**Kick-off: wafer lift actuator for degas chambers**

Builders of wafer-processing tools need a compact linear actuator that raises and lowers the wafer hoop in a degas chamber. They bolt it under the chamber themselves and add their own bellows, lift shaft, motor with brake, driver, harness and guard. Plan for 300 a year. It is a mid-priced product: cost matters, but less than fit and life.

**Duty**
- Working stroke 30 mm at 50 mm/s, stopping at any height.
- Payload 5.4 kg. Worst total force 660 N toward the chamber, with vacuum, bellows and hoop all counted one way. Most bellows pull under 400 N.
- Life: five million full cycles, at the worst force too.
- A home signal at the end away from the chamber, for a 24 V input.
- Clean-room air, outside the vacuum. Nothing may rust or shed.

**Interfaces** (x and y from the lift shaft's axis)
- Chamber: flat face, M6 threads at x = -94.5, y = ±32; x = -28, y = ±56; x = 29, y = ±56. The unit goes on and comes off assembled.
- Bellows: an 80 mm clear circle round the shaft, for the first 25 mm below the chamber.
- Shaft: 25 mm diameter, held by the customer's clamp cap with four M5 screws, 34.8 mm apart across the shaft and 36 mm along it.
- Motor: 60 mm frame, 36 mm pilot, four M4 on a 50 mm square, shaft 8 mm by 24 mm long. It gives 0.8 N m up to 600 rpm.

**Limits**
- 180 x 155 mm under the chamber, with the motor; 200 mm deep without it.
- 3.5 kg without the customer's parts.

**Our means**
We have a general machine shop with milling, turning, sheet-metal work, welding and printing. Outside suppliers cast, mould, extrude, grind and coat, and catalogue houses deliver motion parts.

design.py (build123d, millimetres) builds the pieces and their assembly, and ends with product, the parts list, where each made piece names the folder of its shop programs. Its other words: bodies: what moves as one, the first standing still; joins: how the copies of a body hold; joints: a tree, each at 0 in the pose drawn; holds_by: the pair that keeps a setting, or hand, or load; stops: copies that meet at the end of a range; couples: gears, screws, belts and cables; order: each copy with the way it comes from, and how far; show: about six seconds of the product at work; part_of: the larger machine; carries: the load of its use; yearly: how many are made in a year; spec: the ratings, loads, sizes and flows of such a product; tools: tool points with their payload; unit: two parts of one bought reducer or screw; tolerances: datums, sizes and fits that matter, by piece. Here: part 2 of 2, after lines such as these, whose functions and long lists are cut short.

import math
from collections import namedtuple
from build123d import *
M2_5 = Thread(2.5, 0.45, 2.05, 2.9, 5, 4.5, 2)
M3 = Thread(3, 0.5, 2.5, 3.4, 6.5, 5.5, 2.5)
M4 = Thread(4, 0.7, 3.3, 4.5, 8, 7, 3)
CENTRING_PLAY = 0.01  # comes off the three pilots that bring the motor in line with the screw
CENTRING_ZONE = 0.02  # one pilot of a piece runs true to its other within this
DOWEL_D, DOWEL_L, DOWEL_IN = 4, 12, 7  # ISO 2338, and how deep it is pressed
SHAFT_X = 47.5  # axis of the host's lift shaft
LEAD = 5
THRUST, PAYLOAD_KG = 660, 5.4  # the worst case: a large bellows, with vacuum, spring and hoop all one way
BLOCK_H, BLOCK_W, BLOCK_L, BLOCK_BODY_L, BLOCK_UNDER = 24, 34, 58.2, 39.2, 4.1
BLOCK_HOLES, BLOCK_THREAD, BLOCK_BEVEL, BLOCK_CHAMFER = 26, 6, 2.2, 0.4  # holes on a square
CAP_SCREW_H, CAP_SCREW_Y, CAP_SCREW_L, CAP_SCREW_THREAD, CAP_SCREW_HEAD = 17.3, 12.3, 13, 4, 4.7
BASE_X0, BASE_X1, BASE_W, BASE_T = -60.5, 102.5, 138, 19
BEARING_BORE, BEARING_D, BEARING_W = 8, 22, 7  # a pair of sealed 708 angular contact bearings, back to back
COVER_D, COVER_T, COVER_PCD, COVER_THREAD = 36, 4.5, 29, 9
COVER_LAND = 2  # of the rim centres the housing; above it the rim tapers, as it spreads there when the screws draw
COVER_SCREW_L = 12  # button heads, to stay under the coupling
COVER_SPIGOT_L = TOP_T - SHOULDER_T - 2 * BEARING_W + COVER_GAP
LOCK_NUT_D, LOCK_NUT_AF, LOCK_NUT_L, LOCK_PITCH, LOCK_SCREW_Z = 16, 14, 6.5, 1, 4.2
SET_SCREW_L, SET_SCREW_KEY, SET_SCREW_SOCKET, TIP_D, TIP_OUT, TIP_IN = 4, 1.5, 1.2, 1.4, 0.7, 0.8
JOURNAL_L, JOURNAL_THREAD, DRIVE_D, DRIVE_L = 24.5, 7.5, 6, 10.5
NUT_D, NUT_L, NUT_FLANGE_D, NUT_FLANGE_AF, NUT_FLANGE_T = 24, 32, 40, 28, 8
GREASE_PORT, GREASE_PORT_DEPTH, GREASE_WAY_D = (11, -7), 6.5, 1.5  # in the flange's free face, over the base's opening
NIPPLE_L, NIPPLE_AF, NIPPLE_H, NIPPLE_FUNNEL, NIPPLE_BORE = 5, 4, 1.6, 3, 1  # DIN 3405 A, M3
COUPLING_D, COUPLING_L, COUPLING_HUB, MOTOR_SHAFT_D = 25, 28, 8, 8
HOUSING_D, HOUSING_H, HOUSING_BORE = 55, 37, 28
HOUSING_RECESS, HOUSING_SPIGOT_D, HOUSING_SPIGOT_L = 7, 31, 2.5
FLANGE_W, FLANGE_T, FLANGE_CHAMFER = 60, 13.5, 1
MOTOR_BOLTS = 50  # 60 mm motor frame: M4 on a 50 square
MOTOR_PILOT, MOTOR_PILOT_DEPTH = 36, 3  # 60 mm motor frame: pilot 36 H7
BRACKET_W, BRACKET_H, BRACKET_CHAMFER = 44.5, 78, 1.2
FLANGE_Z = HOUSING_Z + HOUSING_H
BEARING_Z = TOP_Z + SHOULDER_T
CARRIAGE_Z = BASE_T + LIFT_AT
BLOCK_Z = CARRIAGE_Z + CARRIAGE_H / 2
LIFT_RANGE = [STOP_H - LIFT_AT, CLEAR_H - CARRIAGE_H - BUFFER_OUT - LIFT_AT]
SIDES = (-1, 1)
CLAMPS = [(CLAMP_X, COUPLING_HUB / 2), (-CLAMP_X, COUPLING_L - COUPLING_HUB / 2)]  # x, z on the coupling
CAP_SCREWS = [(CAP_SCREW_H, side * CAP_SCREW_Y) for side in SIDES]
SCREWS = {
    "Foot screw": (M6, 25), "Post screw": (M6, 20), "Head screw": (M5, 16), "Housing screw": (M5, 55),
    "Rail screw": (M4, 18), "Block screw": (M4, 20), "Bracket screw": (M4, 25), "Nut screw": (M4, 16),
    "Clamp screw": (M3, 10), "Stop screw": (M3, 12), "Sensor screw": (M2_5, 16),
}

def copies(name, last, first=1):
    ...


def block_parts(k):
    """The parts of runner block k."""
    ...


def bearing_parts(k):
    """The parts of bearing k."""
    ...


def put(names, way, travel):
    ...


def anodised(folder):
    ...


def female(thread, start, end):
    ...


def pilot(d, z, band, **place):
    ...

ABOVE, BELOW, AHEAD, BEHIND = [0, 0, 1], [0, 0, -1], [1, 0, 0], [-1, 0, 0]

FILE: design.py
# The overhung load pitches the blocks, so they are rigid ones, not self-aligning.
# The worst case puts 15.7 N m on each: 4.5 times safe at rest, 39% of the dynamic rating, and good for 1650 km, 22 million cycles.
# A bellows that suits this shaft and opening, 55 mean diameter, asks 240 N for vacuum and up to 140 N for its spring
GUIDE = "profile rail and carriage 15, standard-length slim rigid runner block (R1622), rail 97 long, 7.8 kN, pitch 40 N m (71 static)"
BALL_SCREW = "ball screw and nut 12 x 5, class 5, lightly preloaded, thread 89 long, end machined to order, 4.5 kN"
BEARING = "angular contact ball bearing 708 A-2RS, 8 x 22 x 7, sealed on both sides, greased for life, for pairing, 3.3 kN"
SENSOR = "slot photosensor, L-shaped, 5 mm slot, 4-pin plug, 5 to 24 V DC 35 mA (EE-SX671)"
SET_SCREW = "set screw with brass tip M3 x 4, socket 1.5"
NUT_INSERTS = [*copies("Nut wiper", 2), *copies("Ball return", 3)]

product = {
    "name": "Degas wafer lift",
    "yearly": 300,
    "part_of": "degas chamber of a wafer processing tool",
    "pieces": {
        "Base": anodised("base"),
        "Back plate": anodised("back_plate"),
        "Top plate": anodised("top_plate"),
        "Coupling housing": anodised("coupling_housing"),
        "Motor flange": anodised("motor_flange"),
        "Bearing cover": anodised("bearing_cover"),
        "Carriage": anodised("carriage"),
        "Bracket": anodised("bracket"),
        "Post": {"folder": "post", "material": "stainless steel 303", "finish": "stainless steel"},
        "Bearing spacer": {"folder": "bearing_spacer", "material": "stainless steel 303", "finish": "stainless steel"},
        "Stop": {"folder": "stop", "material": "acetal (POM)", "finish": "white plastic"},
        "Sensor spacer": {"folder": "sensor_spacer", "material": "aluminium 5052-H32", "finish": "aluminium"},
        "Rail": {"bought": GUIDE, "material": "bearing steel", "finish": "ground steel", "grams": 135},
        "Runner block": {"bought": GUIDE, "material": "bearing steel", "finish": "ground steel", "grams": 128,
                         "threads": [female(M4, [BLOCK_H, side * BLOCK_HOLES / 2, end * BLOCK_HOLES / 2],
                                            [BLOCK_H - BLOCK_THREAD, side * BLOCK_HOLES / 2, end * BLOCK_HOLES / 2]) for side in SIDES for end in SIDES]
                         + [female(M2_5, [x, y, end * BLOCK_BODY_L / 2], [x, y, end * (BLOCK_BODY_L / 2 - CAP_SCREW_THREAD)]) for x, y in CAP_SCREWS for end in SIDES]},
        "Block cap": {"bought": GUIDE, "material": "acetal (POM)", "finish": "black plastic", "grams": 5.5},
        "Block seal": {"bought": GUIDE, "material": "rubber NBR", "finish": "black rubber"},
        "Block shield": {"bought": GUIDE, "material": "stainless steel 304", "finish": "stainless steel", "grams": 2.3},
        "Cap fixing": {"bought": GUIDE, "material": "steel", "finish": "stainless steel", "grams": 0.6,
                       "threads": [{**female(M2_5, [0, 0, -1.5], [0, 0, -CAP_SCREW_L]), "male": True}]},
        "Ball screw": {"bought": BALL_SCREW, "material": "bearing steel", "finish": "ground steel", "grams": 85,
                       "threads": [{"male": True, "d": BEARING_BORE, "pitch": LOCK_PITCH, "from": [0, 0, JOURNAL_L], "to": [0, 0, JOURNAL_L - JOURNAL_THREAD]}]},
        "Ball nut": {"bought": BALL_SCREW, "material": "bearing steel", "finish": "grey steel", "grams": 108,
                     "threads": [female(M3, [*GREASE_PORT, -NUT_FLANGE_T], [*GREASE_PORT, GREASE_PORT_DEPTH - NUT_FLANGE_T])]},
        "Nut wiper": {"bought": BALL_SCREW, "material": "acetal (POM)", "finish": "black plastic"},
        "Ball return": {"bought": BALL_SCREW, "material": "PA6", "finish": "orange plastic"},
        "Grease nipple": {"bought": "funnel grease nipple DIN 3405 A, M3 x 5", "material": "stainless steel 303", "finish": "stainless steel", "grams": 0.35,
                          "threads": [{**female(M3, [0, 0, 0], [0, 0, -NIPPLE_L]), "male": True}]},
        "Buffer": {"bought": "polyurethane buffer 10 x 12, 90 Shore A", "material": "TPU", "finish": "black rubber", "grams": 1.1},
        "Bearing inner ring": {"bought": BEARING, "material": "bearing steel", "finish": "ground steel", "grams": 3.5},
        "Bearing outer ring": {"bought": BEARING, "material": "bearing steel", "finish": "ground steel", "grams": 8.5},
        "Bearing seal": {"bought": BEARING, "material": "rubber NBR", "finish": "black rubber"},
        "Lock nut": {"bought": "precision bearing lock nut M8x1, 14 across flats, 6.5 high", "material": "steel", "finish": "blackened steel", "grams": 6.5,
                     "threads": [{"male": False, "d": BEARING_BORE, "pitch": LOCK_PITCH, "from": [0, 0, 0], "to": [0, 0, LOCK_NUT_L]},
                                 female(M3, [LOCK_NUT_D / 2, 0, LOCK_SCREW_Z], [BEARING_BORE / 2, 0, LOCK_SCREW_Z])]},
        "Set screw": {"bought": SET_SCREW, "material": "steel, 45H", "finish": "black steel", "grams": 0.12,
                      "threads": [{**female(M3, [0, 0, TIP_OUT], [0, 0, SET_SCREW_L]), "male": True}]},
        "Set screw tip": {"bought": SET_SCREW, "material": "brass", "finish": "brass", "grams": 0.02},
        "Coupling": {"bought": "slit beam coupling 25 x 28, clamping hubs, bores 6 and 8, 2 N m", "material": "aluminium 7075-T6", "finish": "aluminium", "grams": 30,
                     "threads": [female(M3, [x, -0.5, z], [x, -COUPLING_HUB, z]) for x, z in CLAMPS]},
        "Slot sensor": {"bought": SENSOR, "material": "PBT-GF30", "finish": "black plastic", "grams": 2.8},
        "Sensor lens": {"bought": SENSOR, "material": "PC", "finish": "white plastic"},
        "Sensor terminal": {"bought": SENSOR, "material": "phosphor bronze", "finish": "tin"},
        "Dowel": {"bought": f"ISO2338 {DOWEL_D}x{DOWEL_L}"},
        "Cover screw": {"bought": f"ISO7380 M{M3.d}x{COVER_SCREW_L}", "finish": "stainless steel"},
        **{name: {"bought": f"ISO4762 M{thread.d}x{length}", "finish": "stainless steel"} for name, (thread, length) in SCREWS.items()},
    },
    "bodies": {
        "frame": ["Base-1"],
        "carriage": ["Carriage-1", "Bracket-1", "Ball nut-1", *NUT_INSERTS, *block_parts(1), *block_parts(2), *copies("Dowel", 4, 3),
                     *copies("Block screw", 6), *copies("Bracket screw", 4), *copies("Nut screw", 4), "Grease nipple-1", *copies("Buffer", 2)],
        "spindle": ["Ball screw-1", *copies("Bearing inner ring", 2), "Bearing spacer-1", "Lock nut-1", "Set screw-1", "Set screw tip-1",
                    "Coupling-1", *copies("Clamp screw", 2)],
    },
    "joins": [
        ["Dowel-1", "Base-1", "press"], ["Dowel-2", "Base-1", "press"],
        ["Dowel-3", "Carriage-1", "press"], ["Dowel-4", "Carriage-1", "press"], ["Dowel-5", "Top plate-1", "press"],
        *[[name, "Carriage-1", "press"] for name in copies("Buffer", 2)],
        ["Coupling-1", "Ball screw-1", "clamp"],
        *[[insert, "Ball nut-1", "press"] for insert in NUT_INSERTS],  # they come fitted in the bought nut, its maker's way
    ],
    "joints": [
        {"name": "lift", "type": "slide", "on": "frame", "moves": "carriage", "at": [0, 0, BLOCK_Z], "axis": ABOVE, "range": LIFT_RANGE,
         "holds_by": ["Block seal-1", "Rail-1"]},  # all four seals and the preload of nut and bearings hold the bare carriage, but no load
        {"name": "screw", "type": "hinge", "on": "frame", "moves": "spindle", "at": [0, 0, BEARING_Z + BEARING_W], "axis": ABOVE},
    ],
    "couples": [{"follows": "screw", "drive": "lift", "ratio": -360 / LEAD, "between": ["Ball screw-1", "Ball nut-1"], "unit": True}],
    "stops": [
        *[{"joint": "lift", "at": LIFT_RANGE[0], "between": ["Carriage-1", name]} for name in copies("Stop", 2)],
        *[{"joint": "lift", "at": LIFT_RANGE[1], "between": [name, "Top plate-1"]} for name in copies("Buffer", 2)],  # overtravel, 4 mm past the sensor
    ],
    # The lift is sold without motor, driver or harness, so it has no drives and no cables.
    # Sensor: 24 V DC, 35 mA from the host, open-collector output to its home input, by its own 4-pin plug.
    # The flange's corner leaves 16.7 over the sensor: the host's plug is the short one (EE-1001, 11 long), whose four
    # single wires turn out sideways, to a clip on the M4 hole in that side of the top plate.
    # The screw runs back under load: the host must hold 0.47 N m, by a brake once its stop button has cut the motor.
    # The data sheet asks for a brake rated at twice that, 0.94 N m.
    # Guard: the host's, on the four M4 holes in the frame's sides. The data sheet asks that it stays on until the chamber is vented.
    # Grease: a straight nozzle reaches the nut's nipple through the base's opening; under the chamber a bent one does,
    # from the open side, with the carriage at home. The blocks have their side ports.
    "tools": [{"on": "Bracket-1", "at": [SHAFT_X, 0, CARRIAGE_Z + BRACKET_H / 2], "payload_kg": PAYLOAD_KG}],
    # The screws of carriage, nut, cover, stops and sensor go in with a weak thread locker.
    "order": [
        {"put": ["Base-1"]},
        put(copies("Dowel", 2), ABOVE, 15),
        put(copies("Stop", 2), ABOVE, 15),
        put(copies("Stop screw", 2), ABOVE, 20),
        {"group": "axis", "steps": [  # built and aligned off the base, so that a straight driver reaches the nut from below
            {"put": ["Back plate-1"]},
            put(["Rail-1"], AHEAD, 30),
            put(["Rail-2"], AHEAD, 30),
            put(copies("Rail screw", 4), AHEAD, 30),  # before the blocks, which would cover them
            put(block_parts(1), ABOVE, 85),
            put(block_parts(2), ABOVE, 85),
            {"group": "carriage", "steps": [
                {"put": ["Carriage-1"]},
                put(copies("Dowel", 4, 3), AHEAD, 15),
                put(copies("Buffer", 2), ABOVE, 10),
            ]},
            put(["@carriage"], AHEAD, 60),
            put(copies("Block screw", 6), AHEAD, 30),
            {"group": "head", "steps": [{"put": ["Top plate-1"]}, put(["Dowel-5"], BEHIND, 15)]},
            put(["@head"], AHEAD, 60),
            put(copies("Head screw", 4), BEHIND, 30),
            put(bearing_parts(1), ABOVE, 25),
            put(bearing_parts(2), ABOVE, 20),
            put(["Ball screw-1", "Ball nut-1", *NUT_INSERTS], BELOW, 135),
            put(["Bearing spacer-1"], ABOVE, 30),
            put(["Lock nut-1"], ABOVE, 25),  # before the cover, while a spanner reaches it
            put(["Set screw-1", "Set screw tip-1"], [1, 1, 0], 12),
            put(["Bearing cover-1"], ABOVE, 25),
            put(copies("Cover screw", 4), ABOVE, 20),
            put(copies("Nut screw", 4), BELOW, 55),  # to full torque, with the carriage run up to the bearings, where the nut centres itself
            put(["Grease nipple-1"], BELOW, 45),
            put(["Bracket-1"], AHEAD, 60),
            put(copies("Bracket screw", 4), AHEAD, 35),
            put(copies("Post", 2), BELOW, 20),
            put(copies("Post screw", 4, 3), ABOVE, 30),
        ]},
        put(["@axis"], ABOVE, 25),
        put(copies("Foot screw", 3), BELOW, 40),
        put(copies("Post screw", 2), BELOW, 35),
        {"group": "coupling", "steps": [{"put": ["Coupling-1"]}, put(copies("Clamp screw", 2), [0, 1, 0], 25)]},
        put(["@coupling"], ABOVE, 20),
        put(["Sensor spacer-1"], ABOVE, 15),
        put(["Slot sensor-1", "Sensor lens-1", *copies("Sensor terminal", 4)], ABOVE, 20),
        put(copies("Sensor screw", 2), ABOVE, 25),
        put(["Coupling housing-1"], ABOVE, 45),
        put(["Motor flange-1"], ABOVE, 15),
        put(copies("Housing screw", 4), ABOVE, 70),
    ],
    "show": [
        {"move": {"lift": 17}, "seconds": 1.2},
        {"move": {"lift": -17}, "seconds": 1.6},
        {"move": {"lift": -17}, "seconds": 0.6},
        {"move": {"lift": 17}, "seconds": 1.6},
        {"move": {"lift": 0}, "seconds": 1},
    ],
    "carries": [{"on": ["Bracket-1"], "newtons": THRUST}],
    # The motor is centred from the bearing seat through cover, housing and flange.
    "tolerances": {
        "Bearing cover": {"features": [pilot(BEARING_D - CENTRING_PLAY, -COVER_SPIGOT_L / 2, "h6", position=CENTRING_ZONE),
                                       pilot(COVER_D - CENTRING_PLAY, COVER_LAND / 2, "h6")]},
        "Coupling housing": {"features": [pilot(COVER_D, HOUSING_RECESS / 2, "H7", position=CENTRING_ZONE),
                                          pilot(HOUSING_SPIGOT_D - CENTRING_PLAY, HOUSING_H + HOUSING_SPIGOT_L / 2, "h6")]},
        "Motor flange": {"features": [pilot(MOTOR_PILOT, FLANGE_T - MOTOR_PILOT_DEPTH / 2, "H7", position=CENTRING_ZONE)]},
    },
    "spec": {
        "size": [BASE_X1 - BASE_X0, BASE_W, FLANGE_Z + FLANGE_T],
        "grams": 3420,
        "mates": [["Motor flange-1", f"holes {MOTOR_BOLTS}"]],
        "loads": [{"on": "Bracket-1", "newtons": THRUST, "way": BELOW, "at": [SHAFT_X, 0, CARRIAGE_Z + BRACKET_H / 2]}],
    },
}
